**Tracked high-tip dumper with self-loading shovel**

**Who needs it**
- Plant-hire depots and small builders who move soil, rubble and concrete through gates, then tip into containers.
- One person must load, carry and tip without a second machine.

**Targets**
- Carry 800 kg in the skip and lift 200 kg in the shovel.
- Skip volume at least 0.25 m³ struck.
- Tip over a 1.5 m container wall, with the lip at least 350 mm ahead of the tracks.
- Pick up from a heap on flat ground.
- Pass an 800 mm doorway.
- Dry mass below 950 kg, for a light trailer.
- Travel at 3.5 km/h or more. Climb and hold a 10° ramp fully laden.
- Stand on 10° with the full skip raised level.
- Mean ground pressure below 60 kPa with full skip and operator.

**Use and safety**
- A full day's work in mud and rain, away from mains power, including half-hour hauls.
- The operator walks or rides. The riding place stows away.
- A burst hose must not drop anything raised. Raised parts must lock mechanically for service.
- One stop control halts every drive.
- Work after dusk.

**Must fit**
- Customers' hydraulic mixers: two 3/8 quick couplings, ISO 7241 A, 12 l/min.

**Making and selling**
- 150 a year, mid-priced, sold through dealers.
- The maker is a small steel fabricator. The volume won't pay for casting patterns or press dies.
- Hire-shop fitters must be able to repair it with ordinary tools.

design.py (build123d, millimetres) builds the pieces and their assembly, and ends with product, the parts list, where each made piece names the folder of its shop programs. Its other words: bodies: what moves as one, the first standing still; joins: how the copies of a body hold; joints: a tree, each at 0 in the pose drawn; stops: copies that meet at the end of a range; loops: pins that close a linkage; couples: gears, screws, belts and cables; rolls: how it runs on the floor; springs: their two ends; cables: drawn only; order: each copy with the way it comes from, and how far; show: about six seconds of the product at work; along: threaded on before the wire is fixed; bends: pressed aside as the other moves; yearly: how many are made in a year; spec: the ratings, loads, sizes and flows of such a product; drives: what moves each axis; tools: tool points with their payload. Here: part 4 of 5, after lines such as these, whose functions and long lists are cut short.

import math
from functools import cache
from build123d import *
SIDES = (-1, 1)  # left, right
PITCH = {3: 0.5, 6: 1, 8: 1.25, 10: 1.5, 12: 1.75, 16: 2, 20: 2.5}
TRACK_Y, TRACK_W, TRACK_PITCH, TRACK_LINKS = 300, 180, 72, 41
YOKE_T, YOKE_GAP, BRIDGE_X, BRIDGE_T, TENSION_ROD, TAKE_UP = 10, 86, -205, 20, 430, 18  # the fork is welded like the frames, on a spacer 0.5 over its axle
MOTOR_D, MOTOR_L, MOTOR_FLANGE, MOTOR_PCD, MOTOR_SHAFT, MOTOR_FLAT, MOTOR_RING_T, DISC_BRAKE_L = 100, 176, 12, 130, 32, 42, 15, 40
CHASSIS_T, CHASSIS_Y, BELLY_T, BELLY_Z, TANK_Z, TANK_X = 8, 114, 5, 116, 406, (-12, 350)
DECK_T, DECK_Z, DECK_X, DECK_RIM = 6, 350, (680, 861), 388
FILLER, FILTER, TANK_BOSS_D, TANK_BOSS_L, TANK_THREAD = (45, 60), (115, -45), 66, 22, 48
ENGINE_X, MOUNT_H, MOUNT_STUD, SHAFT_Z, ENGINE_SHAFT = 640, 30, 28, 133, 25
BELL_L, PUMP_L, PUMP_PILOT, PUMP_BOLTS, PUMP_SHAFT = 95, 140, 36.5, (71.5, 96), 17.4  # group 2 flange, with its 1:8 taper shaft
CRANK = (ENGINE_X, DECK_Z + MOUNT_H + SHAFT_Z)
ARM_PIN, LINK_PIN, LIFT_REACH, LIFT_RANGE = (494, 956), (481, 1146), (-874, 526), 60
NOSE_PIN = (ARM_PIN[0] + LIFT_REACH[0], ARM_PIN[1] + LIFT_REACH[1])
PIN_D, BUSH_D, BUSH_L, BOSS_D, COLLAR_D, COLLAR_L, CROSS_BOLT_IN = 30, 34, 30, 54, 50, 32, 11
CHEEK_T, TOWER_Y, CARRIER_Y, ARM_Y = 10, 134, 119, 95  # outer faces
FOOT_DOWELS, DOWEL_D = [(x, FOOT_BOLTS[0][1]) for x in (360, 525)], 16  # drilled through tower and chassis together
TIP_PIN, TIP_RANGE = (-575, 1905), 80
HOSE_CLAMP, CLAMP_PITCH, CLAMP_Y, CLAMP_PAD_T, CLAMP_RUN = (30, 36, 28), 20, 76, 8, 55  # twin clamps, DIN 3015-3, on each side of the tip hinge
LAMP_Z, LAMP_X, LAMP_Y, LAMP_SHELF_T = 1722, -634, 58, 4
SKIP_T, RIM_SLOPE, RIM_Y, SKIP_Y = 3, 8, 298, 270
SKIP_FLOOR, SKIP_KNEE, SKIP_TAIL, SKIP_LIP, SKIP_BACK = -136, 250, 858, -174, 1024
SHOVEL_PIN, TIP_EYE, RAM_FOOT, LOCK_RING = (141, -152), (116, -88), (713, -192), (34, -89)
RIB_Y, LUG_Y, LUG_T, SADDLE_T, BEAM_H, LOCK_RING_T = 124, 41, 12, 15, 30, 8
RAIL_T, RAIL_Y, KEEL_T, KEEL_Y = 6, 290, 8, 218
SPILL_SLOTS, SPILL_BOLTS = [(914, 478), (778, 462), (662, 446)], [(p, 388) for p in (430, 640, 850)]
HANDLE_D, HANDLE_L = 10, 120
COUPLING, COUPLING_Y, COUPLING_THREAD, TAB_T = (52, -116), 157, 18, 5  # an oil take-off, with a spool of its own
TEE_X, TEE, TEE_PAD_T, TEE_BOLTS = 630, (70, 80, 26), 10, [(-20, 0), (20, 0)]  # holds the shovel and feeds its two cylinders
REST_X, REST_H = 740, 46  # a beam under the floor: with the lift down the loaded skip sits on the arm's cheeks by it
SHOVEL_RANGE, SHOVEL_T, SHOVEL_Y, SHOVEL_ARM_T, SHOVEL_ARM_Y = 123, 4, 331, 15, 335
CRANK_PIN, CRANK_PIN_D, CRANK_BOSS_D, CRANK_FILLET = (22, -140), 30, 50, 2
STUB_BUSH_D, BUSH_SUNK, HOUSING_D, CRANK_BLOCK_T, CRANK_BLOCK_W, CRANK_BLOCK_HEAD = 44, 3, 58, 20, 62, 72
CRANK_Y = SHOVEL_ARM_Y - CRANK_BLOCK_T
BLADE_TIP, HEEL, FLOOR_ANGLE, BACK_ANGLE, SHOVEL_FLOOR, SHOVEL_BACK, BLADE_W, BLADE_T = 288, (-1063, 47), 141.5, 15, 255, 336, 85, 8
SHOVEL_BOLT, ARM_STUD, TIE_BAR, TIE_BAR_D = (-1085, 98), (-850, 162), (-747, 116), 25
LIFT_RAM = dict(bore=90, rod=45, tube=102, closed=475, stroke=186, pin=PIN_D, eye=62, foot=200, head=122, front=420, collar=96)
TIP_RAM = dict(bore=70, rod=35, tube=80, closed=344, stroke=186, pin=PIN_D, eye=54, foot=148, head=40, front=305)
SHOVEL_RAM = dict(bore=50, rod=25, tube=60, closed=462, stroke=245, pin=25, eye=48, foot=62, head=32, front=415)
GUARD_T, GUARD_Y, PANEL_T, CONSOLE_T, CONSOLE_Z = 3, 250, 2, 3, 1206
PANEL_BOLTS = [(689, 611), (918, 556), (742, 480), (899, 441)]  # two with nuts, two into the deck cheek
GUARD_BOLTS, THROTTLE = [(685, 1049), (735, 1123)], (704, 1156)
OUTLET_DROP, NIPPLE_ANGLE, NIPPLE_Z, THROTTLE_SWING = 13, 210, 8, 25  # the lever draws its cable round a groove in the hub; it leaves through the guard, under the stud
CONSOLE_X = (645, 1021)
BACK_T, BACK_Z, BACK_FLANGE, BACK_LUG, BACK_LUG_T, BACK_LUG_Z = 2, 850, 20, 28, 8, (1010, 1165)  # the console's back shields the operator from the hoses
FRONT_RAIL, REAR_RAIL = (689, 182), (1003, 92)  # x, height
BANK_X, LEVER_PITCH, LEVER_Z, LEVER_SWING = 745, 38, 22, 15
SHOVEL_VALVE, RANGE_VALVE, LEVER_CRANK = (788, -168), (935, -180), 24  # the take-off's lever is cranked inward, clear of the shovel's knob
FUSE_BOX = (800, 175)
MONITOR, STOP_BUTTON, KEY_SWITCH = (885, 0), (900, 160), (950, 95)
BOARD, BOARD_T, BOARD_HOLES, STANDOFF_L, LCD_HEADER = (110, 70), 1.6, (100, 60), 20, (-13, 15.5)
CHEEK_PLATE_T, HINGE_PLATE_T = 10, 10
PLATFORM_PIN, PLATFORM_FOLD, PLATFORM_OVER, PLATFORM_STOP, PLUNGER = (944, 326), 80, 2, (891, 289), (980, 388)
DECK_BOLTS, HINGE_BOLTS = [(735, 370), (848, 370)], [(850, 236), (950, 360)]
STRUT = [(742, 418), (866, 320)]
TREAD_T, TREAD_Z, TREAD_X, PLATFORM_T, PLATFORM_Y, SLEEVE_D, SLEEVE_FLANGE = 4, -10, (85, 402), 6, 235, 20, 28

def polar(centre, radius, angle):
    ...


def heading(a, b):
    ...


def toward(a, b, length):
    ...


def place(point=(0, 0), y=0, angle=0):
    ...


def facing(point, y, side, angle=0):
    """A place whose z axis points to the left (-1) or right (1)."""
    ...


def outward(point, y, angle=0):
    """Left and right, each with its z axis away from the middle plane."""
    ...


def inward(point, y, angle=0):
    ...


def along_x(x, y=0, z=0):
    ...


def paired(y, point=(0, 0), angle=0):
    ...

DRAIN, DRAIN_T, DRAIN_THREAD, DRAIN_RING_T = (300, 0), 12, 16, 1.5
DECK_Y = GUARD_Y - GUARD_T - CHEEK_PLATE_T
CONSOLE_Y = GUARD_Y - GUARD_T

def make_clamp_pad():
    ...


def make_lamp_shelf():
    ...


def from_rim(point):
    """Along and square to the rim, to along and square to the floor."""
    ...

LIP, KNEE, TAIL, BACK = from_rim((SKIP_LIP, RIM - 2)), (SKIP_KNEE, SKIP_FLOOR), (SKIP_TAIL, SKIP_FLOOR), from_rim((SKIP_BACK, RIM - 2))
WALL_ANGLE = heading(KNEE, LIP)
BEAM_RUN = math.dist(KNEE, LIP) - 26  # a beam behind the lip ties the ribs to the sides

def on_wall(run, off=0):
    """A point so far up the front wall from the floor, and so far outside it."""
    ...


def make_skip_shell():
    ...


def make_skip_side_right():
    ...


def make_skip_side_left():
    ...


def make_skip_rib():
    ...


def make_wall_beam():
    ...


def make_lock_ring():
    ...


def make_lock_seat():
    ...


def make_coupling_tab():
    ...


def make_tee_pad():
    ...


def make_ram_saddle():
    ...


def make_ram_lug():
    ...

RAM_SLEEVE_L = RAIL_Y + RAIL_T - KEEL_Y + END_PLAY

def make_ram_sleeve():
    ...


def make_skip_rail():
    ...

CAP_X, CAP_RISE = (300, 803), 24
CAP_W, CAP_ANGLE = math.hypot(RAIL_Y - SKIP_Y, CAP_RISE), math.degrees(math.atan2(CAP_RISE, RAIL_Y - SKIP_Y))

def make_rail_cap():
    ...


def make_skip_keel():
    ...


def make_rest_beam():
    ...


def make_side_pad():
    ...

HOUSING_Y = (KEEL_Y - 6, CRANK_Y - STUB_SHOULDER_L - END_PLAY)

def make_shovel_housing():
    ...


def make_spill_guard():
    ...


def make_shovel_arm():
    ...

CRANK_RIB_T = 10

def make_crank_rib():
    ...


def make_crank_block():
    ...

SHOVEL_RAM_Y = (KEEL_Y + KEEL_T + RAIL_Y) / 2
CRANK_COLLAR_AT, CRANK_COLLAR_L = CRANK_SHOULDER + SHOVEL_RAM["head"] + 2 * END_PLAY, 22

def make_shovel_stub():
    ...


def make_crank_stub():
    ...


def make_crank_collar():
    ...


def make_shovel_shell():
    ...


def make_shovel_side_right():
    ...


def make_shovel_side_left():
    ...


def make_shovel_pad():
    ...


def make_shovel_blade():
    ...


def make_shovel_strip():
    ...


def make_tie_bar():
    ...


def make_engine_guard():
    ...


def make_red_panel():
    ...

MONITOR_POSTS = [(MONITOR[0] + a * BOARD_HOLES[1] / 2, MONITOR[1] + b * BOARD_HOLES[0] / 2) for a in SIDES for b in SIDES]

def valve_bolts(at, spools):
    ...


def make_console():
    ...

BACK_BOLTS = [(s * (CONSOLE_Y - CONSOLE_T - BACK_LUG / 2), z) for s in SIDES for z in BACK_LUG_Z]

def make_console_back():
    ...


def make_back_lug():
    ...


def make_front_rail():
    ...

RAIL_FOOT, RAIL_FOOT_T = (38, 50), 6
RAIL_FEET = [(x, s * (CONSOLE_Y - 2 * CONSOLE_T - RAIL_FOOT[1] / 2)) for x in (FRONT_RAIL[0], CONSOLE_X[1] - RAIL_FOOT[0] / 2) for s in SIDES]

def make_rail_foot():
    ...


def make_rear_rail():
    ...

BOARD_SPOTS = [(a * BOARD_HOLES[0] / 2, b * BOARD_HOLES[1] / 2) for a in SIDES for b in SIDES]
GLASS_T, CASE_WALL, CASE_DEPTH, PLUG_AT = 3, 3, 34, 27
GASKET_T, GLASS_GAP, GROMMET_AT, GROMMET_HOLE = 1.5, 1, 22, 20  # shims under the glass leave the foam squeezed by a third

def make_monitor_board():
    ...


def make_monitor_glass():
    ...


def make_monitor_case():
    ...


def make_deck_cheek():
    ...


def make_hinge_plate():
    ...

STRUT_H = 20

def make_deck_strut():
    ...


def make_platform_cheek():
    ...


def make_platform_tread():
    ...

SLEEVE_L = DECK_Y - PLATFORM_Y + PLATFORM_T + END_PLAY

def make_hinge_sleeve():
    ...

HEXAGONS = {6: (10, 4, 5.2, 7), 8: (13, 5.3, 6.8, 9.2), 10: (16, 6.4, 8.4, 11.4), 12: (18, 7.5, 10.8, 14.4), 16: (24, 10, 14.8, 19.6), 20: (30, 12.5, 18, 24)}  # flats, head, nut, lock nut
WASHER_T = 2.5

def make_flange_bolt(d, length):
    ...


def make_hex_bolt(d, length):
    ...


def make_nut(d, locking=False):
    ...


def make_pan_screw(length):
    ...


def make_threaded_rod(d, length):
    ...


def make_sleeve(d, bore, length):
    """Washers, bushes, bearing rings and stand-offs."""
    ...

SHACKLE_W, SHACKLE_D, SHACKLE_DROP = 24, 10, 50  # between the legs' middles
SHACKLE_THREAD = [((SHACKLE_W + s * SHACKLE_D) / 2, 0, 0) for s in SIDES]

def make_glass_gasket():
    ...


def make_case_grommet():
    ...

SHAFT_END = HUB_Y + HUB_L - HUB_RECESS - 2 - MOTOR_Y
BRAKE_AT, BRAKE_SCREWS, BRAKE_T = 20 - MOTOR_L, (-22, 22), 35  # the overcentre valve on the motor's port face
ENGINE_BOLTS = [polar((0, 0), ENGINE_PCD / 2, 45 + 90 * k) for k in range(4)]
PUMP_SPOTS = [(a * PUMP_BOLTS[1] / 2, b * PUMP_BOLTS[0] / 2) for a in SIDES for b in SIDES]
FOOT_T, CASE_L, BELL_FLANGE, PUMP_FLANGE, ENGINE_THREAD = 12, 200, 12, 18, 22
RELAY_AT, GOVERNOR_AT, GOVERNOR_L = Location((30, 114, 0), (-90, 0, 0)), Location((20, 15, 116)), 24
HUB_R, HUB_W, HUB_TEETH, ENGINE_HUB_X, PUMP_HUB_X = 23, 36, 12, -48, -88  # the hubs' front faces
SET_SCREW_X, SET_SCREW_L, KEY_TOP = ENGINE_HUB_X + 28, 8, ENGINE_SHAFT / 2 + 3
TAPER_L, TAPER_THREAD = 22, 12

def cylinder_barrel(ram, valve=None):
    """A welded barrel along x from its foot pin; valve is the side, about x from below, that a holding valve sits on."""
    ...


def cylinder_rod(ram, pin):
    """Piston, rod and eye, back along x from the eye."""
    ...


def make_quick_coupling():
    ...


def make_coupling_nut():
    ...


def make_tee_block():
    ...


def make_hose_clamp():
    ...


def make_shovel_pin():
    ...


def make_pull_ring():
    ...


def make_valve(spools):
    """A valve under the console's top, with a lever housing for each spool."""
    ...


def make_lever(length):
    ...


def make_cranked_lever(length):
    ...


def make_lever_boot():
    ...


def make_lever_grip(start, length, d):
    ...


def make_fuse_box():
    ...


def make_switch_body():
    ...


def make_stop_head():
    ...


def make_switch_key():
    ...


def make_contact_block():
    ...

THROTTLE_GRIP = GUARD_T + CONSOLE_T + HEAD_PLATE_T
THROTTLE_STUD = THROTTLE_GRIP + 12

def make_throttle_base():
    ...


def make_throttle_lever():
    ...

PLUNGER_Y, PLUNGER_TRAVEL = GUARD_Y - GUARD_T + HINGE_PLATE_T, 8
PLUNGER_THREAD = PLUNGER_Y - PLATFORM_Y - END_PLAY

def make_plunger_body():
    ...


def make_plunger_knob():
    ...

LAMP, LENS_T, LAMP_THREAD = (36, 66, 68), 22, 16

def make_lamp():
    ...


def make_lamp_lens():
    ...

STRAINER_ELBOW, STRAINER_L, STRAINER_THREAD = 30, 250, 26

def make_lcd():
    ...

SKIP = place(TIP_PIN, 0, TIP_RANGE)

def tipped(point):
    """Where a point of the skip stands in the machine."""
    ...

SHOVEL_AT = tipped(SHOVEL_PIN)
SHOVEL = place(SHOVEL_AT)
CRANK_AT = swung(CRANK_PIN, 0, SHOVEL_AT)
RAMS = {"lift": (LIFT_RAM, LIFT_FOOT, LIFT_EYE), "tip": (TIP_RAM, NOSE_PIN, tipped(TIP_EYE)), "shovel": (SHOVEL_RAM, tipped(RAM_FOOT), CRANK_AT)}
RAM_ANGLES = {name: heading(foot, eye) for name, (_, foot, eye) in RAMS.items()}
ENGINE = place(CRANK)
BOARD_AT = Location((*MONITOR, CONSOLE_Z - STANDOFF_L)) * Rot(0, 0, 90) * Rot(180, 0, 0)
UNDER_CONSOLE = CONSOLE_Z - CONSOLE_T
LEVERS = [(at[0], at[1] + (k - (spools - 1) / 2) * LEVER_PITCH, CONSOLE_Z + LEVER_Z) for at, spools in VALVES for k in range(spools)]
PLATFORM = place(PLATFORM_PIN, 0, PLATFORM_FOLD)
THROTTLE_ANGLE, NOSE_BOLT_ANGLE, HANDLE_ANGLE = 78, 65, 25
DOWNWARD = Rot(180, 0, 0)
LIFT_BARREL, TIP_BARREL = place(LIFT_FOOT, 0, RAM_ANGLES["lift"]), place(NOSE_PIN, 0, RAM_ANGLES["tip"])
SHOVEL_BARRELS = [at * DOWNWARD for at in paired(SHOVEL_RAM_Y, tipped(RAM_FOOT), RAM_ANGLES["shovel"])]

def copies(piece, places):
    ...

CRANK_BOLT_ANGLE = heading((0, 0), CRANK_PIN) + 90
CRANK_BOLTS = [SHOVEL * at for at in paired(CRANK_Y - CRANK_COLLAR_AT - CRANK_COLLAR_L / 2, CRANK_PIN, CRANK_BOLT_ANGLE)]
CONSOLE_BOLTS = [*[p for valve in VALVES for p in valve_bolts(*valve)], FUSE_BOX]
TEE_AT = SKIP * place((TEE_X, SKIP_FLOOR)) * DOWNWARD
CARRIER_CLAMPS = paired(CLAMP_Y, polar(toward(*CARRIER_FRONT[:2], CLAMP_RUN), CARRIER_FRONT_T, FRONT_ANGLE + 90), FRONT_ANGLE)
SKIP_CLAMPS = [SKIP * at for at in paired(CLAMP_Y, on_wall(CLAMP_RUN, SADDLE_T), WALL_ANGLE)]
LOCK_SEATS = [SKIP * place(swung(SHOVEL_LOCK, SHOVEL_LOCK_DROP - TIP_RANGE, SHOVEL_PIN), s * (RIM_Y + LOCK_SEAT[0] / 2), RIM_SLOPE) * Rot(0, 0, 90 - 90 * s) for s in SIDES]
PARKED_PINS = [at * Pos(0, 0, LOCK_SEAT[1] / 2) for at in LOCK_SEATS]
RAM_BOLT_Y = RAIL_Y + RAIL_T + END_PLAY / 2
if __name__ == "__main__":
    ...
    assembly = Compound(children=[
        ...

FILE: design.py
        *copies(make_clamp_pad(), CARRIER_CLAMPS + SKIP_CLAMPS),  # Clamp pad
        *copies(make_hose_clamp(), [at * Pos(0, 0, CLAMP_PAD_T) for at in CARRIER_CLAMPS + SKIP_CLAMPS]),  # Hose clamp
        *copies(make_hex_bolt(6, 35), [at * Pos(0, 0, CLAMP_PAD_T + HOSE_CLAMP[2]) for at in CARRIER_CLAMPS + SKIP_CLAMPS]),  # Clamp bolt
        place((0, LAMP_Z)) * make_lamp_shelf(),  # Lamp shelf-1
        *copies(make_lamp(), paired(LAMP_Y, (LAMP_X, LAMP_Z))),  # Lamp
        *copies(make_lamp_lens(), paired(LAMP_Y, (LAMP_X, LAMP_Z))),  # Lamp lens
        *copies(make_flange_bolt(8, 16), [at * DOWNWARD for at in paired(LAMP_Y, (LAMP_X, LAMP_Z - LAMP_SHELF_T))]),  # Lamp bolt
        TIP_BARREL * cylinder_barrel(TIP_RAM, 90),  # Tip barrel-1
        place(tipped(TIP_EYE), 0, RAM_ANGLES["tip"]) * cylinder_rod(TIP_RAM, PIN_D),  # Tip rod-1
        SKIP * make_skip_shell(),  # Skip shell-1
        SKIP * make_skip_side_left(),  # Skip side left-1
        SKIP * make_skip_side_right(),  # Skip side right-1
        *copies(make_skip_rib(), [SKIP * at for at in paired(RIB_Y + CHEEK_T / 2)]),  # Skip rib
        *copies(make_lock_ring(), [SKIP * at for at in paired(RIB_Y + CHEEK_T + LOCK_RING_T / 2, LOCK_RING)]),  # Lock ring
        *copies(make_lock_seat(), LOCK_SEATS),  # Lock seat
        *copies(make_shovel_pin(), PARKED_PINS),  # Shovel pin
        *copies(make_pull_ring(), PARKED_PINS),  # Shovel ring
        *copies(make_coupling_tab(), [SKIP * place(COUPLING, s * COUPLING_Y) * Rot(0, 0, 90 - 90 * s) for s in SIDES]),  # Coupling tab
        *copies(make_quick_coupling(), [SKIP * at for at in paired(COUPLING_Y, COUPLING)]),  # Quick coupling
        *copies(make_coupling_nut(), [SKIP * at * Pos(0, 0, TAB_T) for at in paired(COUPLING_Y, COUPLING)]),  # Coupling nut
        TEE_AT * make_tee_pad(),  # Tee pad-1
        TEE_AT * Pos(0, 0, TEE_PAD_T) * make_tee_block(),  # Tee block-1
        *copies(make_flange_bolt(8, 35), [TEE_AT * Pos(*p, TEE_PAD_T + TEE[2]) for p in TEE_BOLTS]),  # Tee bolt
        SKIP * place(on_wall(BEAM_RUN), 0, WALL_ANGLE) * make_wall_beam(),  # Wall beam-1
        SKIP * place(KNEE, 0, WALL_ANGLE) * make_ram_saddle(),  # Ram saddle-1
        *copies(make_ram_lug(), [SKIP * at for at in paired(LUG_Y + LUG_T / 2)]),  # Ram lug
        *copies(make_skip_keel(), [SKIP * at for at in paired(KEEL_Y + KEEL_T / 2)]),  # Skip keel
        SKIP * place((REST_X, SKIP_FLOOR)) * make_rest_beam(),  # Rest beam-1
        *copies(make_skip_rail(), [SKIP * at for at in paired(RAIL_Y + RAIL_T / 2)]),  # Skip rail

        *copies(make_rail_cap(), [SKIP * place((sum(CAP_X) / 2, SKIP_FLOOR + CAP_RISE / 2), s * (SKIP_Y + RAIL_Y) / 2) * Rot(-s * CAP_ANGLE, 0, 0) for s in SIDES]),  # Rail cap
        *copies(make_side_pad(), [SKIP * at for at in paired(SKIP_Y + RAIL_T / 2)]),  # Side pad
        *copies(make_shovel_housing(), outward(SHOVEL_AT, sum(HOUSING_Y) / 2)),  # Shovel housing
        SKIP * place(angle=RIM_SLOPE) * make_spill_guard(),  # Spill guard-1
        *copies(make_flange_bolt(8, 20), [SKIP * facing(from_rim(p), s * RIM_Y, s) for s in SIDES for p in SPILL_BOLTS]),  # Spill bolt
        *copies(make_nut(8, True), [SKIP * facing(from_rim(p), s * (RIM_Y - 2 * SKIP_T), -s) for s in SIDES for p in SPILL_BOLTS]),  # Spill nut
        *copies(cylinder_barrel(SHOVEL_RAM), SHOVEL_BARRELS),  # Shovel barrel
        *copies(cylinder_rod(SHOVEL_RAM, CRANK_PIN_D), paired(SHOVEL_RAM_Y, CRANK_AT, RAM_ANGLES["shovel"])),  # Shovel rod
        *copies(make_ram_sleeve(), [SKIP * at for at in inward(RAM_FOOT, RAM_BOLT_Y)]),  # Ram sleeve
        *copies(make_flange_bolt(16, 110), [SKIP * at for at in outward(RAM_FOOT, RAM_BOLT_Y)]),  # Ram bolt
        *copies(make_sleeve(30, 17, 3), [SKIP * at for at in inward(RAM_FOOT, RAM_BOLT_Y - RAM_SLEEVE_L)]),  # Ram washer
        *copies(make_nut(16, True), [SKIP * at for at in inward(RAM_FOOT, RAM_BOLT_Y - RAM_SLEEVE_L - 3)]),  # Ram nut
        *copies(make_shovel_arm(), paired(SHOVEL_ARM_Y + SHOVEL_ARM_T / 2, SHOVEL_AT)),  # Shovel arm
        *copies(make_crank_rib(), paired(SHOVEL_ARM_Y + SHOVEL_ARM_T + CRANK_RIB_T / 2, SHOVEL_AT)),  # Crank rib
        *copies(make_crank_block(), paired(CRANK_Y + CRANK_BLOCK_T / 2, SHOVEL_AT)),  # Crank block
        *copies(make_shovel_stub(), inward(SHOVEL_AT, CRANK_Y)),  # Shovel stub
        *copies(make_crank_stub(), inward(CRANK_AT, CRANK_Y, CRANK_BOLT_ANGLE)),  # Crank stub
        *copies(make_crank_collar(), inward(CRANK_AT, CRANK_Y - CRANK_COLLAR_AT, CRANK_BOLT_ANGLE)),  # Crank collar
        *copies(make_hex_bolt(8, 65), [at * along_x(CRANK_BOSS_D / 2) for at in CRANK_BOLTS]),  # Crank bolt
        *copies(make_nut(8, True), [at * along_x(-CRANK_BOSS_D / 2) * DOWNWARD for at in CRANK_BOLTS]),  # Crank nut
        SHOVEL * make_shovel_shell(),  # Shovel shell-1
        SHOVEL * make_shovel_side_left(),  # Shovel side left-1
        SHOVEL * make_shovel_side_right(),  # Shovel side right-1
        *copies(make_shovel_pad(), paired(SHOVEL_Y + SHOVEL_T / 2, SHOVEL_AT)),  # Shovel pad
        SHOVEL * place(polar(HEEL, BLADE_TIP, FLOOR_ANGLE), 0, FLOOR_ANGLE + 180) * DOWNWARD * make_shovel_blade(),  # Shovel blade-1
        SHOVEL * facing(TIE_BAR, 0, 1) * make_tie_bar(),  # Tie bar-1
        SHOVEL * place(HEEL, 0, BACK_ANGLE) * make_shovel_strip(),  # Shovel strip-1
        *copies(make_flange_bolt(10, 20), [SHOVEL * at for at in outward(TIE_BAR, SHOVEL_Y)]),  # Tie bolt
        *copies(make_flange_bolt(16, 45), [SHOVEL * at for at in outward(SHOVEL_BOLT, SHOVEL_ARM_Y + SHOVEL_ARM_T)]),  # Shovel bolt
        *copies(make_nut(16, True), [SHOVEL * at for p in (SHOVEL_BOLT, ARM_STUD) for at in inward(p, SHOVEL_Y - SHOVEL_T)]),  # Shovel nut
        *copies(make_threaded_rod(16, 30), [SHOVEL * at for at in outward(ARM_STUD, SHOVEL_ARM_Y)]),  # Arm stud
        place() * make_console(),  # Console-1
        place((FRONT_RAIL[0], CONSOLE_Z)) * make_front_rail(),  # Front rail-1
        place((REAR_RAIL[0], CONSOLE_Z)) * make_rear_rail(),  # Rear rail-1
        *copies(make_rail_foot(), [Location((*p, UNDER_CONSOLE - RAIL_FOOT_T)) for p in RAIL_FEET]),  # Rail foot
        *copies(make_back_lug(), [along_x(CONSOLE_X[1], *p) for p in BACK_BOLTS]),  # Back lug
        place() * make_console_back(),  # Console back-1
        *copies(make_flange_bolt(8, 16), [along_x(CONSOLE_X[1] + BACK_T, *p) for p in BACK_BOLTS]),  # Back bolt
        Location((BANK_X, 0, UNDER_CONSOLE)) * make_valve(4),  # Valve bank-1
        *copies(make_lever(82), [Location(p) for p in LEVERS[:4]]),  # Lever
        *copies(make_lever_boot(), [Location(p) for p in LEVERS[:4]]),  # Lever boot
        *copies(make_lever_grip(70, 62, 18), [Location(p) for p in LEVERS[:4]]),  # Lever grip
        Location((*SHOVEL_VALVE, UNDER_CONSOLE)) * make_valve(2),  # Shovel valve-1
        Location(LEVERS[4]) * make_lever(137),  # Shovel lever-1
        Location(LEVERS[4]) * make_lever_boot(),  # Shovel boot-1
        Location(LEVERS[4]) * make_lever_grip(125, 66, 34),  # Shovel grip-1
        Location(LEVERS[5]) * make_cranked_lever(124),  # Takeoff lever-1
        Location(LEVERS[5]) * make_lever_boot(),  # Takeoff boot-1
        Location(LEVERS[5]) * Pos(0, LEVER_CRANK) * make_lever_grip(112, 48, 18),  # Takeoff grip-1
        Location((*RANGE_VALVE, UNDER_CONSOLE)) * make_valve(1),  # Range valve-1
        Location(LEVERS[6]) * make_lever(58),  # Range lever-1
        Location(LEVERS[6]) * make_lever_grip(46, 34, 34),  # Range knob-1
        Location((*FUSE_BOX, UNDER_CONSOLE)) * make_fuse_box(),  # Fuse box-1
        *copies(make_flange_bolt(8, 16), [Location((*p, CONSOLE_Z)) for p in CONSOLE_BOLTS]),  # Console bolt
        Location((*STOP_BUTTON, CONSOLE_Z)) * make_switch_body(),  # Stop button-1
        Location((*STOP_BUTTON, CONSOLE_Z)) * make_stop_head(),  # Stop head-1
        Location((*KEY_SWITCH, CONSOLE_Z)) * make_switch_body(),  # Key switch-1
        Location((*KEY_SWITCH, CONSOLE_Z)) * make_switch_key(),  # Key-1
        *copies(make_contact_block(), [Location((*p, UNDER_CONSOLE)) for p in (STOP_BUTTON, KEY_SWITCH)]),  # Contact block
        *copies(make_sleeve(4.2, 3, STANDOFF_L), [Location((*p, CONSOLE_Z)) * DOWNWARD for p in MONITOR_POSTS]),  # Stand-off
        BOARD_AT * make_monitor_board(),  # Monitor board-1
        BOARD_AT * DOWNWARD * make_lcd(),  # LCD-1
        BOARD_AT * Pos(0, 0, BOARD_T) * make_monitor_case(),  # Monitor case-1
        *copies(make_pan_screw(12), [BOARD_AT * Pos(*p, BOARD_T + 3) for p in BOARD_SPOTS]),  # Case screw
        BOARD_AT * Pos(0, GROMMET_AT, BOARD_T + CASE_DEPTH) * make_case_grommet(),  # Case grommet-1
        Location((*MONITOR, CONSOLE_Z), (0, 0, 90)) * make_glass_gasket(),  # Glass gasket-1
        *copies(make_sleeve(6, 3.1, GLASS_GAP), [Location((*p, CONSOLE_Z)) for p in MONITOR_POSTS]),  # Glass shim
        Location((*MONITOR, CONSOLE_Z + GLASS_GAP), (0, 0, 90)) * make_monitor_glass(),  # Monitor glass-1
        *copies(make_pan_screw(8), [Location((*p, CONSOLE_Z + GLASS_GAP + GLASS_T)) for p in MONITOR_POSTS]),  # Glass screw
        *copies(make_deck_cheek(), paired(DECK_Y + CHEEK_PLATE_T / 2)),  # Deck cheek
        *copies(make_deck_strut(), paired(CONSOLE_Y + STRUT_H / 2, toward(*STRUT, math.dist(*STRUT) / 2), heading(*STRUT))),  # Deck strut
        *copies(make_hinge_plate(), paired(CONSOLE_Y + HINGE_PLATE_T / 2)),  # Hinge plate
        *copies(make_flange_bolt(10, 30), [facing(p, s * CONSOLE_Y, s) for s in SIDES for p in DECK_BOLTS]),  # Deck bolt
        *copies(make_nut(10, True), [facing(p, s * (DECK_Y - DECK_T), -s) for s in SIDES for p in DECK_BOLTS]),  # Deck nut
        *copies(make_flange_bolt(10, 20), [facing(p, s * PLUNGER_Y, s) for s in SIDES for p in HINGE_BOLTS]),  # Hinge plate bolt
        *copies(make_platform_cheek(), [PLATFORM * at for at in paired(PLATFORM_Y - PLATFORM_T / 2)]),  # Platform cheek
        PLATFORM * make_platform_tread(),  # Platform tread-1
        *copies(make_hinge_sleeve(), [at for p in (PLATFORM_PIN, PLATFORM_STOP) for at in inward(p, DECK_Y)]),  # Hinge sleeve
        *copies(make_flange_bolt(12, 50), [at for p in (PLATFORM_PIN, PLATFORM_STOP) for at in outward(p, PLUNGER_Y)]),  # Hinge bolt
        *copies(make_sleeve(24, 13, WASHER_T), inward(PLATFORM_PIN, DECK_Y - SLEEVE_L)),  # Hinge washer
        *copies(make_nut(12, True), [*inward(PLATFORM_PIN, DECK_Y - SLEEVE_L - WASHER_T), *inward(PLATFORM_STOP, DECK_Y - SLEEVE_L)]),  # Hinge nut
        facing(PLUNGER, -PLUNGER_Y, -1) * make_plunger_body(),  # Plunger body-1
        facing(PLUNGER, -PLUNGER_Y, -1) * make_plunger_knob(),  # Plunger knob-1
        *copies(make_engine_guard(), paired(GUARD_Y - GUARD_T / 2)),  # Engine guard
        *copies(make_red_panel(), paired(GUARD_Y + PANEL_T / 2)),  # Red panel
        *copies(make_flange_bolt(8, 16), [facing(p, s * y, s) for s in SIDES for points, y in ((GUARD_BOLTS, GUARD_Y), (PANEL_BOLTS, GUARD_Y + PANEL_T)) for p in points]),  # Guard bolt
        *copies(make_nut(8, True), [facing(p, s * CONSOLE_Y, -s) for s in SIDES for p in PANEL_BOLTS[:2]]),  # Panel nut
        facing(THROTTLE, -GUARD_Y, -1) * make_throttle_base(),  # Throttle base-1
        facing(THROTTLE, -GUARD_Y, -1, THROTTLE_ANGLE) * make_throttle_lever(),  # Throttle lever-1
        facing(THROTTLE, THROTTLE_GRIP - GUARD_Y, 1) * make_nut(8, True),  # Throttle nut-1
    ])

# ---------------------------------------------------------------- product

DARK, RED, LIGHT, ZINC, BRIGHT = "#30353a paint", "#b81c2c paint", "#c6c8c8 paint", "zinc steel", "steel"
S235, S355, C45 = "mild steel S235", "structural steel S355", "steel C45"
X, Y, Z = Vector(1, 0, 0), Vector(0, 1, 0), Vector(0, 0, 1)
HANDS = {-1: "left", 1: "right"}


def made(material, finish, *names):
    return {name: {"folder": name.lower().replace(" ", "_"), "material": material, "finish": finish} for name in names}


def thread(d, start, end, male=False, pitch=None):
    return {"male": male, "d": d, "pitch": pitch or PITCH[d], "from": list(start), "to": list(end)}


def unit(title, **parts):
    """A bought unit; each part is (material, finish, grams, threads ...)."""
    return {name.replace("_", " "): {"bought": title, "material": material, "finish": finish, "grams": grams, **({"threads": threads} if threads else {})}
            for name, (material, finish, grams, *threads) in parts.items()}


def standard(title, *names):
    return {name: {"bought": title} for name in names}


def flange_bolts(d, length, *names, grade=8.8):
    grams = round({8: 9.6, 10: 15.3, 12: 22.9, 16: 50.7}[d] + 0.00617 * d * d * length, 1)
    return unit(f"hex flange bolt M{d} x {length}, class {grade}, zinc plated, DIN 6921", **{name: (f"steel, class {grade}", ZINC, grams, thread(d, (0, 0, -2 * PITCH[d]), (0, 0, -length), True)) for name in names})


def valve_threads(spools):
    return [thread(8, (*p, 0), (*p, -16)) for p in valve_bolts((0, 0), spools)]


def cylinder_title(ram, extra=""):
    return f"hydraulic cylinder {ram['bore']}/{ram['rod']} x {ram['stroke']}, double acting, bushed cross-tube ends, 180 bar{extra}"


def c(name, *numbers):
    return [f"{name}-{n}" for n in numbers or (1,)]


def of(side, name, each=1):
    """The copies of a piece on one side; the left ones are numbered first."""
    return c(name, *range(1 + each * (side > 0), 1 + each * (side > 0) + each))


def every(name, count):
    return c(name, *range(1, count + 1))


def nth(side, name, pair):
    """The left or right copy of a piece's first, second ... pair."""
    return c(name, 2 * pair - (side < 0))


def join(kind, first, *others):
    return [[a, b, kind] for a in first for group in others for b in group]


def xyz(point, y=0):
    return [point[0], y, point[1]]


def hinge(name, on, at, axis=Y, moves=None, **more):
    return {"name": name, "type": "hinge", "on": on, "moves": moves or name, "at": list(at), "axis": list(axis), **more}


def slide(name, on, at, axis, travel, **more):
    return {"name": name, "type": "slide", "on": on, "moves": name, "at": list(at), "axis": list(axis), "range": list(travel), **more}


def put(names, way=None, travel=120, **more):
    return {"put": names, **({"from": list(way), "travel": travel} if way else {}), **more}


def group(name, *steps):
    return {"group": name, "steps": list(steps)}


def way_of(angle):
    return Vector(*xyz(polar((0, 0), 1, angle)))


pieces = {
    **made(S355, DARK, "Chassis side", "Cross tube", "Inner plate", "Outer plate", "Motor ring", "Motor tube", "Bulkhead", "Rocker tube", "Stay post", "Lashing lug", "Tank boss", "Drain boss", "Filter pad", "Idler hub", "Idler disc",
           "Yoke arm", "Yoke guide", "Yoke bridge", "Tower cheek", "Tower brace", "Pin collar", "Link boss", "Arm cheek", "Arm belly", "Arm back", "Hose bar", "Root tube", "Pivot boss",
           "Frame cover", "Nose tie", "Rocker stop", "Lid ring", "Tank lid", "Pin lug", "Clamp pad",
           "Link plate", "Link rib", "Link eye", "Carrier cheek", "Carrier front", "Shovel arm", "Crank rib", "Crank block", "Crank collar", "Deck cheek", "Deck strut", "Hinge plate", "Platform cheek"),
    **made(S235, DARK, "Belly plate", "Tank shell", "Engine deck", "Console back", "Mudguard stay", "Battery tray", "Battery clamp", "Head plate", "Lamp shelf", "Spill guard", "Engine guard", "Platform tread"),
    **made(S235, RED, "Mudguard", "Shovel shell", "Shovel strip", "Shovel side left", "Shovel side right", "Shovel pad", "Tie bar", "Console", "Front rail", "Rear rail", "Rail foot", "Back lug", "Red panel"),
    **made(S235, LIGHT, "Skip shell", "Skip side left", "Skip side right"),
    **made(S355, LIGHT, "Skip rib", "Lock ring", "Lock seat", "Hinge collar", "Coupling tab", "Tee pad", "Wall beam", "Ram saddle", "Ram lug", "Skip keel", "Rest beam", "Skip rail", "Rail cap", "Side pad", "Shovel housing"),
    **made(S355, RED, "Rocker plate", "Safety prop"),
    **made(S355, ZINC, "Spring seat", "Stop tube", "End washer", "Stub washer", "Hinge sleeve"),
    **made(S235, ZINC, "Foot shim"),
    **made(S235, BRIGHT, "Tank baffle"),
    **made("rubber NBR", "black rubber", "Lid gasket"),
    **made("wear steel 450 HB", DARK, "Sprocket"),
    **made("wear steel 450 HB", RED, "Shovel blade"),
    **made(C45, DARK, "Roller"),
    **made(C45, "blackened steel", "Roller axle", "Rocker roller axle", "Idler axle", "Seal sleeve", "Long seal sleeve", "Ram sleeve"),
    **made("hardened shaft steel", "chrome", "Rocker axle", "Arm pin", "Nose pin", "Lift foot pin", "Lift eye pin", "Tip eye pin", "Hinge pin"),
    **made("alloy steel 42CrMo4", "blackened steel", "Link pin"),
    **made("alloy steel 42CrMo4", DARK, "Sprocket hub", "Shovel stub", "Crank stub"),
    **made("spring steel", "#d89a1c paint", "Recoil spring"),
    **made("FR4", "green", "Monitor board"),
    **made("acrylic", "clear", "Monitor glass"),
    **made("PA12", "black plastic", "Monitor case"),
    **unit(f"rubber track {TRACK_W} x {TRACK_PITCH} x {TRACK_LINKS}, steel cords and inserts", Track=("rubber", "black rubber", 24000)),
    **standard("BEARING 6204", "Bearing inner ring", "Bearing outer ring"),
    **unit("rotary shaft seal 25 x 47 x 7, type AS, nbr", Wheel_seal=("rubber", "black rubber", 16)),
    **unit("wrapped composite bush 30 x 34 x 30", Pivot_bush=("steel strip with sintered bronze and PTFE lining", "bronze", 45)),
    **unit("wrapped composite bush 40 x 44 x 30", Shovel_bush=("steel strip with sintered bronze and PTFE lining", "bronze", 59)),
    **unit("thrust washer 30.5 x 50 x 2, bronze", Thrust_washer=("phosphor bronze", "bronze", 22)),
    **unit("wrapped composite bush 25 x 28 x 40", Small_bush=("steel strip with sintered bronze and PTFE lining", "bronze", 37)),
    **unit("D shackle 10 mm with screw pin, 1 t",
           Shackle_bow=("forged steel", RED, 110, thread(SHACKLE_D, *SHACKLE_THREAD)), Shackle_pin=("forged steel", RED, 35, thread(SHACKLE_D, *SHACKLE_THREAD, True))),
    **unit("spacer sleeve 16 x 8.5 x 60, steel, zinc plated", Prop_spacer=("steel", ZINC, 68)),
    **unit("detent pin 12 x 40 with ring, stainless, 68 kN double shear", Lock_pin=("stainless steel 304", "stainless steel", 56), Pull_ring=("stainless steel 304", "stainless steel", 3)),
    **unit("detent pin 16 x 30 with ring, stainless", Shovel_pin=("stainless steel 304", "stainless steel", 82), Shovel_ring=("stainless steel 304", "stainless steel", 3)),
    **unit("twin hose clamp 12 mm with cover plate, DIN 3015-3", Hose_clamp=("PP", "black plastic", 30)),
    **unit("edge protector grommet strip, EPDM, for 8 mm plate", Hose_grommet=("rubber", "black rubber", 50)),
    "Case grommet": {"bought": "rubber grommet for a 20 mm hole, 20 x 15, 3 mm panel", "material": "rubber", "finish": "black rubber", "grams": 2.2, "flexible": True},
    **unit("self-adhesive gasket, closed-cell EPDM foam 1.5 mm, die cut", Glass_gasket=("foam, EPDM", "black rubber", 0.4)),
    **unit("shim ring 3 x 6 x 1, stainless steel, DIN 988", Glass_shim=("stainless steel 304", BRIGHT, 0.2)),
    **unit("hole plug 56 mm, flat", Frame_plug=("LDPE", "#3a3f44 plastic", 11)),
    **unit("two-speed orbital hydraulic wheel motor 250 and 125 cm3, 32 mm shaft, 175 bar, with a spring-applied disc brake of 600 N m",
           Track_motor=("cast iron", "black paint", 11000, *[thread(8, (MOTOR_FLAT, y, BRAKE_AT), (MOTOR_FLAT - 14, y, BRAKE_AT)) for y in BRAKE_SCREWS]),
           Motor_shaft=("steel", BRIGHT, 1100, thread(12, (0, 0, SHAFT_END), (0, 0, SHAFT_END - 24)))),
    **unit("parallel key DIN6885 A 10 x 8 x 45, steel C45", Shaft_key=(C45, BRIGHT, 27)),
    **unit("dual overcentre valve with brake-release shuttle, motor flanged, 25 l/min", Brake_valve=("steel", ZINC, 950)),
    **unit("filler cap with breather, dipstick and seal, M48 x 2", Filler_cap=("aluminium", "aluminium", 170, thread(TANK_THREAD, (0, 0, 0), (0, 0, -16), True, 2))),
    **unit("suction strainer 125 um, 60 l/min, with seal and swivel hose tail 19, M48 x 2", Suction_strainer=("steel", ZINC, 750, thread(TANK_THREAD, (0, 0, 0), (0, 0, -STRAINER_THREAD), True, 2))),
    **unit("tank-top return filter 25 um, 60 l/min, with O-ring, screw lid and clogging switch", Return_filter=("aluminium", "black paint", 800)),
    **unit("screw plug DIN908 M16x1.5, steel, hexagon socket 8", Drain_plug=(S235, ZINC, 22, thread(DRAIN_THREAD, (0, 0, -2.25), (0, 0, -12), True, 1.5))),
    **unit("flat sealing ring DIN 7603 16 x 20 x 1.5, copper, for M16", Drain_seal=("copper, annealed", "copper", 1.4)),
    **unit("starter battery 12 V 30 Ah, sealed lead acid", Battery=("PP", "black plastic", 8500)),
    **unit("rubber buffer mount 50 x 30 M10, two studs 28 mm",
           Engine_mount=("rubber on steel plates", "black rubber", 164, thread(10, (0, 0, 0), (0, 0, -MOUNT_STUD), True), thread(10, (0, 0, MOUNT_H), (0, 0, MOUNT_H + MOUNT_STUD), True))),
    **unit("petrol engine 389 cc, 8.7 kW at 3600 rpm, shaft 25 mm, 12 V starter, 10 A charging coil, low-oil switch, guarded silencer",
           Engine_block=("cast aluminium", "#5c6062 paint", 25000, *[thread(10, (0, *p), (ENGINE_THREAD, *p)) for p in ENGINE_BOLTS], thread(8, RELAY_AT.position, RELAY_AT.position - 16 * Y)),
           Engine_cowl=("pressed steel", "black paint", 3000), Governor_arm=("steel", ZINC, 20),
           Fuel_tank=("steel", "black paint", 2000), Silencer=("steel", "black paint", 3500), Crankshaft=("forged steel", BRIGHT, 880)),
    **unit("sealed changeover relay 12 V 30 A with bracket and plug", Stop_relay=("PA6", "black plastic", 40)),
    **unit("toothed sleeve coupling, keyed bores 25 and taper 1:8", Engine_hub=("steel", BRIGHT, 320, thread(8, (SET_SCREW_X, 0, HUB_R), (SET_SCREW_X, 0, KEY_TOP))), Pump_hub=("steel", BRIGHT, 380),
           Coupling_sleeve=("PA6", "white plastic", 60)),
    **unit("bell housing, engine flange 165 with 146 spigot, to group 2 pump", Bell_housing=("cast aluminium", "black paint", 1100, *[thread(8, (-BELL_L, *p), (16 - BELL_L, *p)) for p in PUMP_SPOTS])),
    **unit("tandem gear pump, group 2, 4 + 4 cm3, 200 bar", Pump=("aluminium and iron", "black paint", 4000),
           Pump_shaft=("steel", BRIGHT, 240, thread(TAPER_THREAD, (PUMP_HUB_X + TAPER_L - 1, 0, 0), (PUMP_HUB_X + HUB_W - 4, 0, 0), True, 1.5))),
    **unit(cylinder_title(LIFT_RAM, ", with anti-drop valve and rod collar"), Lift_barrel=("steel", DARK, 14500), Lift_rod=("steel, hard chromed", "chrome", 9100)),
    **unit(cylinder_title(TIP_RAM, ", with holding valve"), Tip_barrel=("steel", DARK, 7200), Tip_rod=("steel, hard chromed", "chrome", 3500)),
    **unit(cylinder_title(SHOVEL_RAM, ", with hose-burst valves in its ports"), Shovel_barrel=("steel", "black paint", 3900), Shovel_rod=("steel, hard chromed", "chrome", 2300)),
    **unit("lever valve bank, open centre, 4 spring-centred spools, 2 inlets each with a 160 bar relief, carry-over, 25 l/min",
           Valve_bank=("cast iron", "black paint", 8500, *valve_threads(4)), Lever=("steel", "chrome", 90), Lever_boot=("rubber", "black rubber", 15), Lever_grip=("PP", "black plastic", 12)),
    **unit("lever valve, open centre, 2 spring-centred spools, 25 l/min",
           Shovel_valve=("cast iron", "black paint", 4200, *valve_threads(2)), Shovel_lever=("steel", "chrome", 110), Shovel_boot=("rubber", "black rubber", 15), Shovel_grip=("PP", "black plastic", 25),
           Takeoff_lever=("steel", "chrome", 115), Takeoff_boot=("rubber", "black rubber", 15), Takeoff_grip=("PP", "black plastic", 10)),
    **unit("lever valve 3/2 with detent, 210 bar", Range_valve=("cast iron", "black paint", 2600, *valve_threads(1)), Range_lever=("steel", "chrome", 60), Range_knob=("PP", "red plastic", 15)),
    **unit("hydraulic quick coupling ISO 7241 A, 3/8, bulkhead M18 x 1.5", Quick_coupling=("steel", ZINC, 190, thread(COUPLING_THREAD, (0, 0, 1), (0, 0, 20), True, 1.5))),
    **unit("bulkhead lock nut M18 x 1.5, DIN 80705", Coupling_nut=("steel", ZINC, 11, thread(COUPLING_THREAD, (0, 0, 0), (0, 0, 6), False, 1.5))),
    **unit("dual overcentre valve, 2 outlets to each line, G 1/4, 25 l/min", Tee_block=("steel", ZINC, 1000)),
    **unit("weld stud M16 x 30, ISO 13918 RD, steel 4.8", Arm_stud=("steel", BRIGHT, 40, thread(16, (0, 0, -6), (0, 0, -30), True))),
    **unit("battery terminal clamp with insulating cover and 20 A fuse, 12 V", Main_fuse=("brass in a PA6 cover", "red plastic", 120)),
    **unit("fuse box 12 V with 10 A and 5 A blade fuses and an earth bar", Fuse_box=("PA6", "black plastic", 70, thread(8, (0, 0, 0), (0, 0, -16)))),
    **unit("emergency stop button 22 mm, 40 mm head, twist release", Stop_button=("PA6", "yellow plastic", 14, thread(22, (0, 0, -1), (0, 0, -16), True, 1.5)), Stop_head=("PA6", "red plastic", 14)),
    **unit("ignition key switch 22 mm, off, run and start", Key_switch=("zinc", "chrome", 30, thread(22, (0, 0, -1), (0, 0, -16), True, 1.5)), Key=("brass", "black plastic", 15)),
    **unit("switch contact block with fixing ring 22 mm, 1 positively opening NC and 2 NO contacts, 12 V 20 A", Contact_block=("PA6", "grey plastic", 32, thread(22, (0, 0, 0), (0, 0, -15), False, 1.5))),
    **unit("LCD module 1602, 16 x 2, 80 x 36, 5 V", LCD=("glass and epoxy board", "blue, lit", 32)),
    **unit("LED work lamp 12 V 10 W, IP67", Lamp=("aluminium", "black paint", 200, thread(8, (0, 0, 0), (0, 0, LAMP_THREAD))), Lamp_lens=("PC", "white, lit", 40)),
    **unit("throttle lever with friction hub and Bowden cable", Throttle_base=("PA6", "black plastic", 45, thread(8, (0, 0, -1), (0, 0, -THROTTLE_STUD), True)), Throttle_lever=("steel", "chrome", 50)),
    **unit("index plunger M16x1.5, pin 8, travel 8, spring loaded", Plunger_body=(ZINC, ZINC, 30, thread(16, (0, 0, -1), (0, 0, -PLUNGER_THREAD), True, 1.5)), Plunger_knob=("steel pin with a PA6 knob", "red plastic", 35)),
    "R-clip": {"bought": "R-clip 4 mm, long pattern for a 50 mm collar, zinc-plated", "material": "spring steel", "finish": ZINC, "grams": 22, "flexible": True},
    **flange_bolts(8, 16, "Console bolt", "Guard bolt", "Lamp bolt", "Back bolt", "Relay bolt"), **flange_bolts(8, 20, "Filter bolt", "Lid bolt", "Spill bolt"), **flange_bolts(8, 30, "Pump bolt"),
    **flange_bolts(8, 35, "Tee bolt"), **flange_bolts(8, 80, "Prop bolt"),
    **flange_bolts(10, 30, "Deck bolt", "Bell bolt"), **flange_bolts(10, 20, "Stay bolt", "Hinge plate bolt", "Tie bolt"), **flange_bolts(12, 25, "Axle bolt"), **flange_bolts(12, 30, "Rocker bolt"),
    **flange_bolts(12, 35, "Foot bolt", grade=10.9), **flange_bolts(12, 50, "Hinge bolt"), **flange_bolts(16, 45, "Shovel bolt"), **flange_bolts(16, 110, "Ram bolt"),
    **unit("serrated hex flange nut M12, class 10, zinc plated, DIN 6923", Foot_nut=("steel, class 10", ZINC, 19, thread(12, (0, 0, 0), (0, 0, 12)))),
    **unit(f"slotted spring pin ISO 8752 {DOWEL_D} x {TOWER_Y - CHASSIS_Y}, heavy duty", Foot_dowel=("spring steel", ZINC, 19)),
    **standard("ISO4017 M12x35", "Motor bolt"), **standard("ISO4017 M8x65", "Cross bolt", "Crank bolt"), **standard("ISO4017 M6x35", "Clamp bolt"),
    **standard("ISO4026 M8x8", "Hub screw"), **standard("ISO4035 M12x1.5", "Hub nut"), **standard("ISO7089 M16", "Ram washer"),
    **standard("ISO4762 M8x45", "Valve screw"), **standard("ISO4762 M12x20", "End screw"), **standard("ISO10642 M10x25", "Idler screw"),
    **standard("ISO7045 M3x12", "Case screw"), **standard("ISO7045 M3x8", "Glass screw"), **standard("STANDOFF M3x20", "Stand-off"), **standard("ISO7089 M12", "Hinge washer"),
    **unit(f"slotted spring pin ISO 8752 {HANDLE_D} x {HANDLE_L}, heavy duty", Pin_handle=("spring steel", ZINC, 45)),
    **unit(f"threaded rod M20 x {TENSION_ROD}, DIN 976, plain steel 4.8", Tension_rod=(S235, BRIGHT, 925, thread(20, (0, 0, 0), (0, 0, -TENSION_ROD), True))),
    **unit("hexagon nut M20, ISO 4032, plain steel", Tension_nut=(S235, BRIGHT, 64, thread(20, (0, 0, 0), (0, 0, HEXAGONS[20][2])))),
    **unit("battery hold-down bolt M6 x 180, hexagon head, zinc plated", Battery_tie=("steel, class 4.8", ZINC, 41, thread(6, (0, 0, -150), (0, 0, -180), True))),
    **standard("ISO4032 M20", "Preload nut"), **standard("ISO4035 M20", "Jam nut"), **standard("ISO7040 M20", "Large lock nut"),
    **standard("ISO7040 M16", "Shovel nut", "Ram nut"), **standard("ISO7040 M12", "Hinge nut"), **standard("ISO7040 M10", "Mount nut", "Engine nut", "Deck nut"),
    **standard("ISO7040 M8", "Cross nut", "Crank nut", "Spill nut", "Panel nut", "Throttle nut"),
}

bodies = {
    "frame": every("Chassis side", 2),
    "crankshaft": c("Crankshaft") + c("Engine hub") + c("Pump hub") + c("Coupling sleeve") + c("Pump shaft") + c("Hub screw") + c("Hub nut"),
    "arm": every("Arm cheek", 2) + c("Arm belly") + c("Arm back") + c("Hose bar") + c("Root tube") + c("Pivot boss", 1, 2) + c("Pivot bush", 1, 2, 5, 6) + c("Pin collar", 7, 8) + c("Lift eye pin") + c("Cross bolt", 4) + c("Cross nut", 4)
    + every("Thrust washer", 4),
    "carrier": every("Carrier cheek", 2) + c("Carrier front") + c("Lamp shelf") + every("Lamp", 2) + every("Lamp lens", 2) + every("Lamp bolt", 2) + c("Pin collar", 3, 4) + c("Nose pin") + c("Cross bolt", 2)
    + c("Cross nut", 2) + c("Link boss", 3, 4) + c("Link pin", 3, 4) + c("End washer", 5, 6) + c("End screw", 5, 6) + c("Pivot boss", 3, 4) + c("Pivot bush", 3, 4)
    + c("Thrust washer", 5, 6) + c("Pin lug") + c("Lock pin") + c("Pull ring") + c("Clamp pad", 1, 2) + c("Hose clamp", 1, 2) + c("Clamp bolt", 1, 2),
    "skip": c("Skip shell") + c("Skip side left") + c("Skip side right") + c("Ram saddle") + c("Wall beam") + c("Rest beam") + c("Spill guard") + every("Spill bolt", 6) + every("Spill nut", 6) + c("Tee pad") + c("Tee block") + every("Tee bolt", 2)
    + [n for name in ("Skip rib", "Lock ring", "Lock seat", "Shovel pin", "Shovel ring", "Ram lug", "Skip keel", "Skip rail", "Rail cap", "Side pad", "Shovel housing", "Hinge collar", "Coupling tab", "Quick coupling", "Coupling nut",
                      "Ram sleeve", "Ram bolt", "Ram washer", "Ram nut") for n in every(name, 2)]
    + c("Clamp pad", 3, 4) + c("Hose clamp", 3, 4) + c("Clamp bolt", 3, 4) + c("R-clip")
    + c("Pin collar", 9, 10) + c("Tip eye pin") + c("Cross bolt", 5) + c("Cross nut", 5) + every("Shovel bush", 4) + c("Hinge pin") + c("Pin handle"),
    "shovel": c("Shovel shell") + c("Shovel side left") + c("Shovel side right") + c("Shovel blade") + c("Shovel strip") + c("Tie bar") + every("Shovel nut", 4) + every("Stub washer", 2) + c("End screw", 7, 8)
    + [n for name in ("Shovel arm", "Crank rib", "Crank block", "Shovel stub", "Crank stub", "Crank collar", "Crank bolt", "Crank nut", "Shovel pad", "Tie bolt", "Shovel bolt", "Arm stud") for n in every(name, 2)],
    "lift barrel": c("Lift barrel"), "lift rod": c("Lift rod"), "tip barrel": c("Tip barrel"), "tip rod": c("Tip rod"),
    "platform": every("Platform cheek", 2) + c("Platform tread"),
    "plunger": c("Plunger knob"), "throttle": c("Throttle lever"), "governor": c("Governor arm"), "stop button": c("Stop head"), "key": c("Key"),
    "shovel lever": c("Shovel lever") + c("Shovel boot") + c("Shovel grip"), "range lever": c("Range lever") + c("Range knob"),
    "take-off lever": c("Takeoff lever") + c("Takeoff boot") + c("Takeoff grip"),
}

joints = [
    hinge("lift", "frame", xyz(ARM_PIN), moves="arm", range=[-LIFT_RANGE, 0]),
    hinge("carrier", "arm", xyz(NOSE_PIN)),
    hinge("tip", "carrier", xyz(TIP_PIN), -Y, moves="skip", range=[-TIP_RANGE, 0]),
    hinge("shovel", "skip", xyz(SHOVEL_AT), range=[-SHOVEL_RANGE, 0], after={"tip": -TIP_RANGE}),  # no interlock: the operator levels the skip first
    hinge("crankshaft", "frame", xyz(CRANK), X),  # the engine floats on its rubber mounts, and is counted with the frame
    hinge("platform", "frame", xyz(PLATFORM_PIN), range=[-PLATFORM_OVER, PLATFORM_FOLD], after={"plunger": PLUNGER_TRAVEL}, holds_by=["Plunger knob-1", "Platform cheek-1"]),
    slide("plunger", "frame", xyz(PLUNGER, -PLUNGER_Y), -Y, (0, PLUNGER_TRAVEL), holds_by=["Plunger body-1", "Plunger knob-1"]),
    hinge("throttle", "frame", xyz(THROTTLE, -GUARD_Y), range=[-THROTTLE_SWING, THROTTLE_SWING], holds_by=["Throttle base-1", "Throttle lever-1"]),
    hinge("governor", "frame", (ENGINE * GOVERNOR_AT).position, Z),
    slide("stop button", "frame", (*STOP_BUTTON, CONSOLE_Z), -Z, (0, 5), holds_by=["Stop button-1", "Stop head-1"]),
    hinge("key", "frame", (*KEY_SWITCH, CONSOLE_Z), Z, range=[0, 90], holds_by=["Key switch-1", "Key-1"]),
    hinge("shovel lever", "frame", LEVERS[4], range=[-LEVER_SWING, LEVER_SWING], holds_by=["Shovel valve-1", "Shovel lever-1"]),
    hinge("take-off lever", "frame", LEVERS[5], range=[-LEVER_SWING, LEVER_SWING], holds_by=["Shovel valve-1", "Takeoff lever-1"]),
    hinge("range lever", "frame", LEVERS[6], range=[-LEVER_SWING, 0], holds_by=["Range valve-1", "Range lever-1"]),
]
loops, springs = [], []
couples = [{"follows": "governor", "drive": "throttle", "ratio": 0.5, "cable": True}]
stops = [{"joint": "platform", "at": at, "between": ["Platform cheek-1", "Hinge sleeve-3"]} for at in (-PLATFORM_OVER, PLATFORM_FOLD)]
for k, job in enumerate(("lift", "left track", "right track", "tip")):
    bodies[f"{job} lever"] = c("Lever", k + 1) + c("Lever boot", k + 1) + c("Lever grip", k + 1)
    joints.append(hinge(f"{job} lever", "frame", LEVERS[k], range=[-LEVER_SWING, LEVER_SWING], holds_by=["Valve bank-1", f"Lever-{k + 1}"]))


def pin_cylinder(name, kind, on, to, y=0):
    ram, foot, eye = RAMS[kind]
    spare = ram["closed"] - math.dist(foot, eye)
    joints.append(hinge(f"{name} barrel", on, xyz(foot, y)))
    joints.append(slide(f"{name} rod", f"{name} barrel", xyz(eye, y), way_of(RAM_ANGLES[kind]), (spare, spare + ram["stroke"])))
    loops.append({"between": [f"{name} rod", to], "at": xyz(eye, y), "axis": list(Y)})


def bearings(name, wheel):
    return c(name, 2 * wheel - 1, 2 * wheel)


pin_cylinder("lift", "lift", "frame", "arm")
pin_cylinder("tip", "tip", "carrier", "skip")

# Every weld is a MAG fillet or plug weld, but for the two drawn-arc studs.
# Screws in tapped steel go in with thread locker, which is not listed as a join
joins = [
    *join("weld", every("Chassis side", 2), every("Cross tube", 2), c("Belly plate"), c("Tank shell"), c("Tank baffle"), c("Engine deck")),
    *join("weld", c("Tank shell"), c("Belly plate"), c("Tank boss", 1), c("Filter pad"), c("Lid ring")), *join("weld", c("Belly plate"), c("Battery tray"), c("Drain boss"), c("Tank baffle")),
    *join("weld", c("Tank lid"), c("Tank boss", 2)),
    *join("weld", every("Tower cheek", 2), c("Head plate"), c("Tower brace")),
    *join("weld", every("Arm cheek", 2), c("Arm belly"), c("Arm back"), c("Hose bar"), c("Root tube")),
    *join("weld", c("Carrier front"), every("Carrier cheek", 2), c("Lamp shelf"), c("Clamp pad", 1, 2)), *join("weld", c("Carrier cheek", 2), c("Pin lug")), *join("snap", c("Pin lug"), c("Lock pin")),
    *join("weld", c("Skip shell"), c("Skip side left"), c("Skip side right"), c("Ram saddle"), every("Skip rib", 2), every("Skip keel", 2), c("Tee pad")),
    *join("weld", c("Ram saddle"), every("Ram lug", 2), every("Skip rib", 2), c("Clamp pad", 3, 4)), *join("weld", c("Wall beam"), c("Skip shell"), every("Skip rib", 2)),
    *join("weld", c("Rest beam"), c("Skip shell"), every("Skip keel", 2)),
    *join("weld", c("Shovel shell"), c("Shovel side left"), c("Shovel side right"), c("Shovel blade"), c("Shovel strip")),
    *join("weld", c("Console"), c("Front rail"), c("Rear rail"), every("Rail foot", 4), every("Back lug", 4)),
    *join("weld", c("Platform tread"), every("Platform cheek", 2)),
    *join("press", c("Console"), every("Stand-off", 4)), *join("glue", c("Console"), c("Glass gasket")), *join("snap", c("Monitor case"), c("Case grommet")),
    *join("press", c("Hinge pin"), c("Pin handle")), *join("clamp", c("Battery"), c("Main fuse")),
    *join("clamp", c("Hinge collar"), c("R-clip")),
    *[pair for k in range(1, 5) for pair in join("press", c("Lever", k), c("Lever grip", k), c("Lever boot", k))],  # pushed on by the valve's maker
    *join("press", c("Shovel lever"), c("Shovel grip"), c("Shovel boot")), *join("press", c("Takeoff lever"), c("Takeoff grip"), c("Takeoff boot")), *join("press", c("Range lever"), c("Range knob")),
    *join("solder", c("Monitor board"), c("LCD")),
    *[pair for k in range(1, 7) for pair in join("press", c("Pivot bush", k), c("Pivot boss", k) if k < 5 else c("Root tube"))],
    *[pair for k in (1, 2) for pair in join("press", c("Shovel housing", k), c("Shovel bush", k, k + 2))],
]
wheel_groups, frame_groups, running_gear, drive_steps, track_steps = [], [], [], [], []
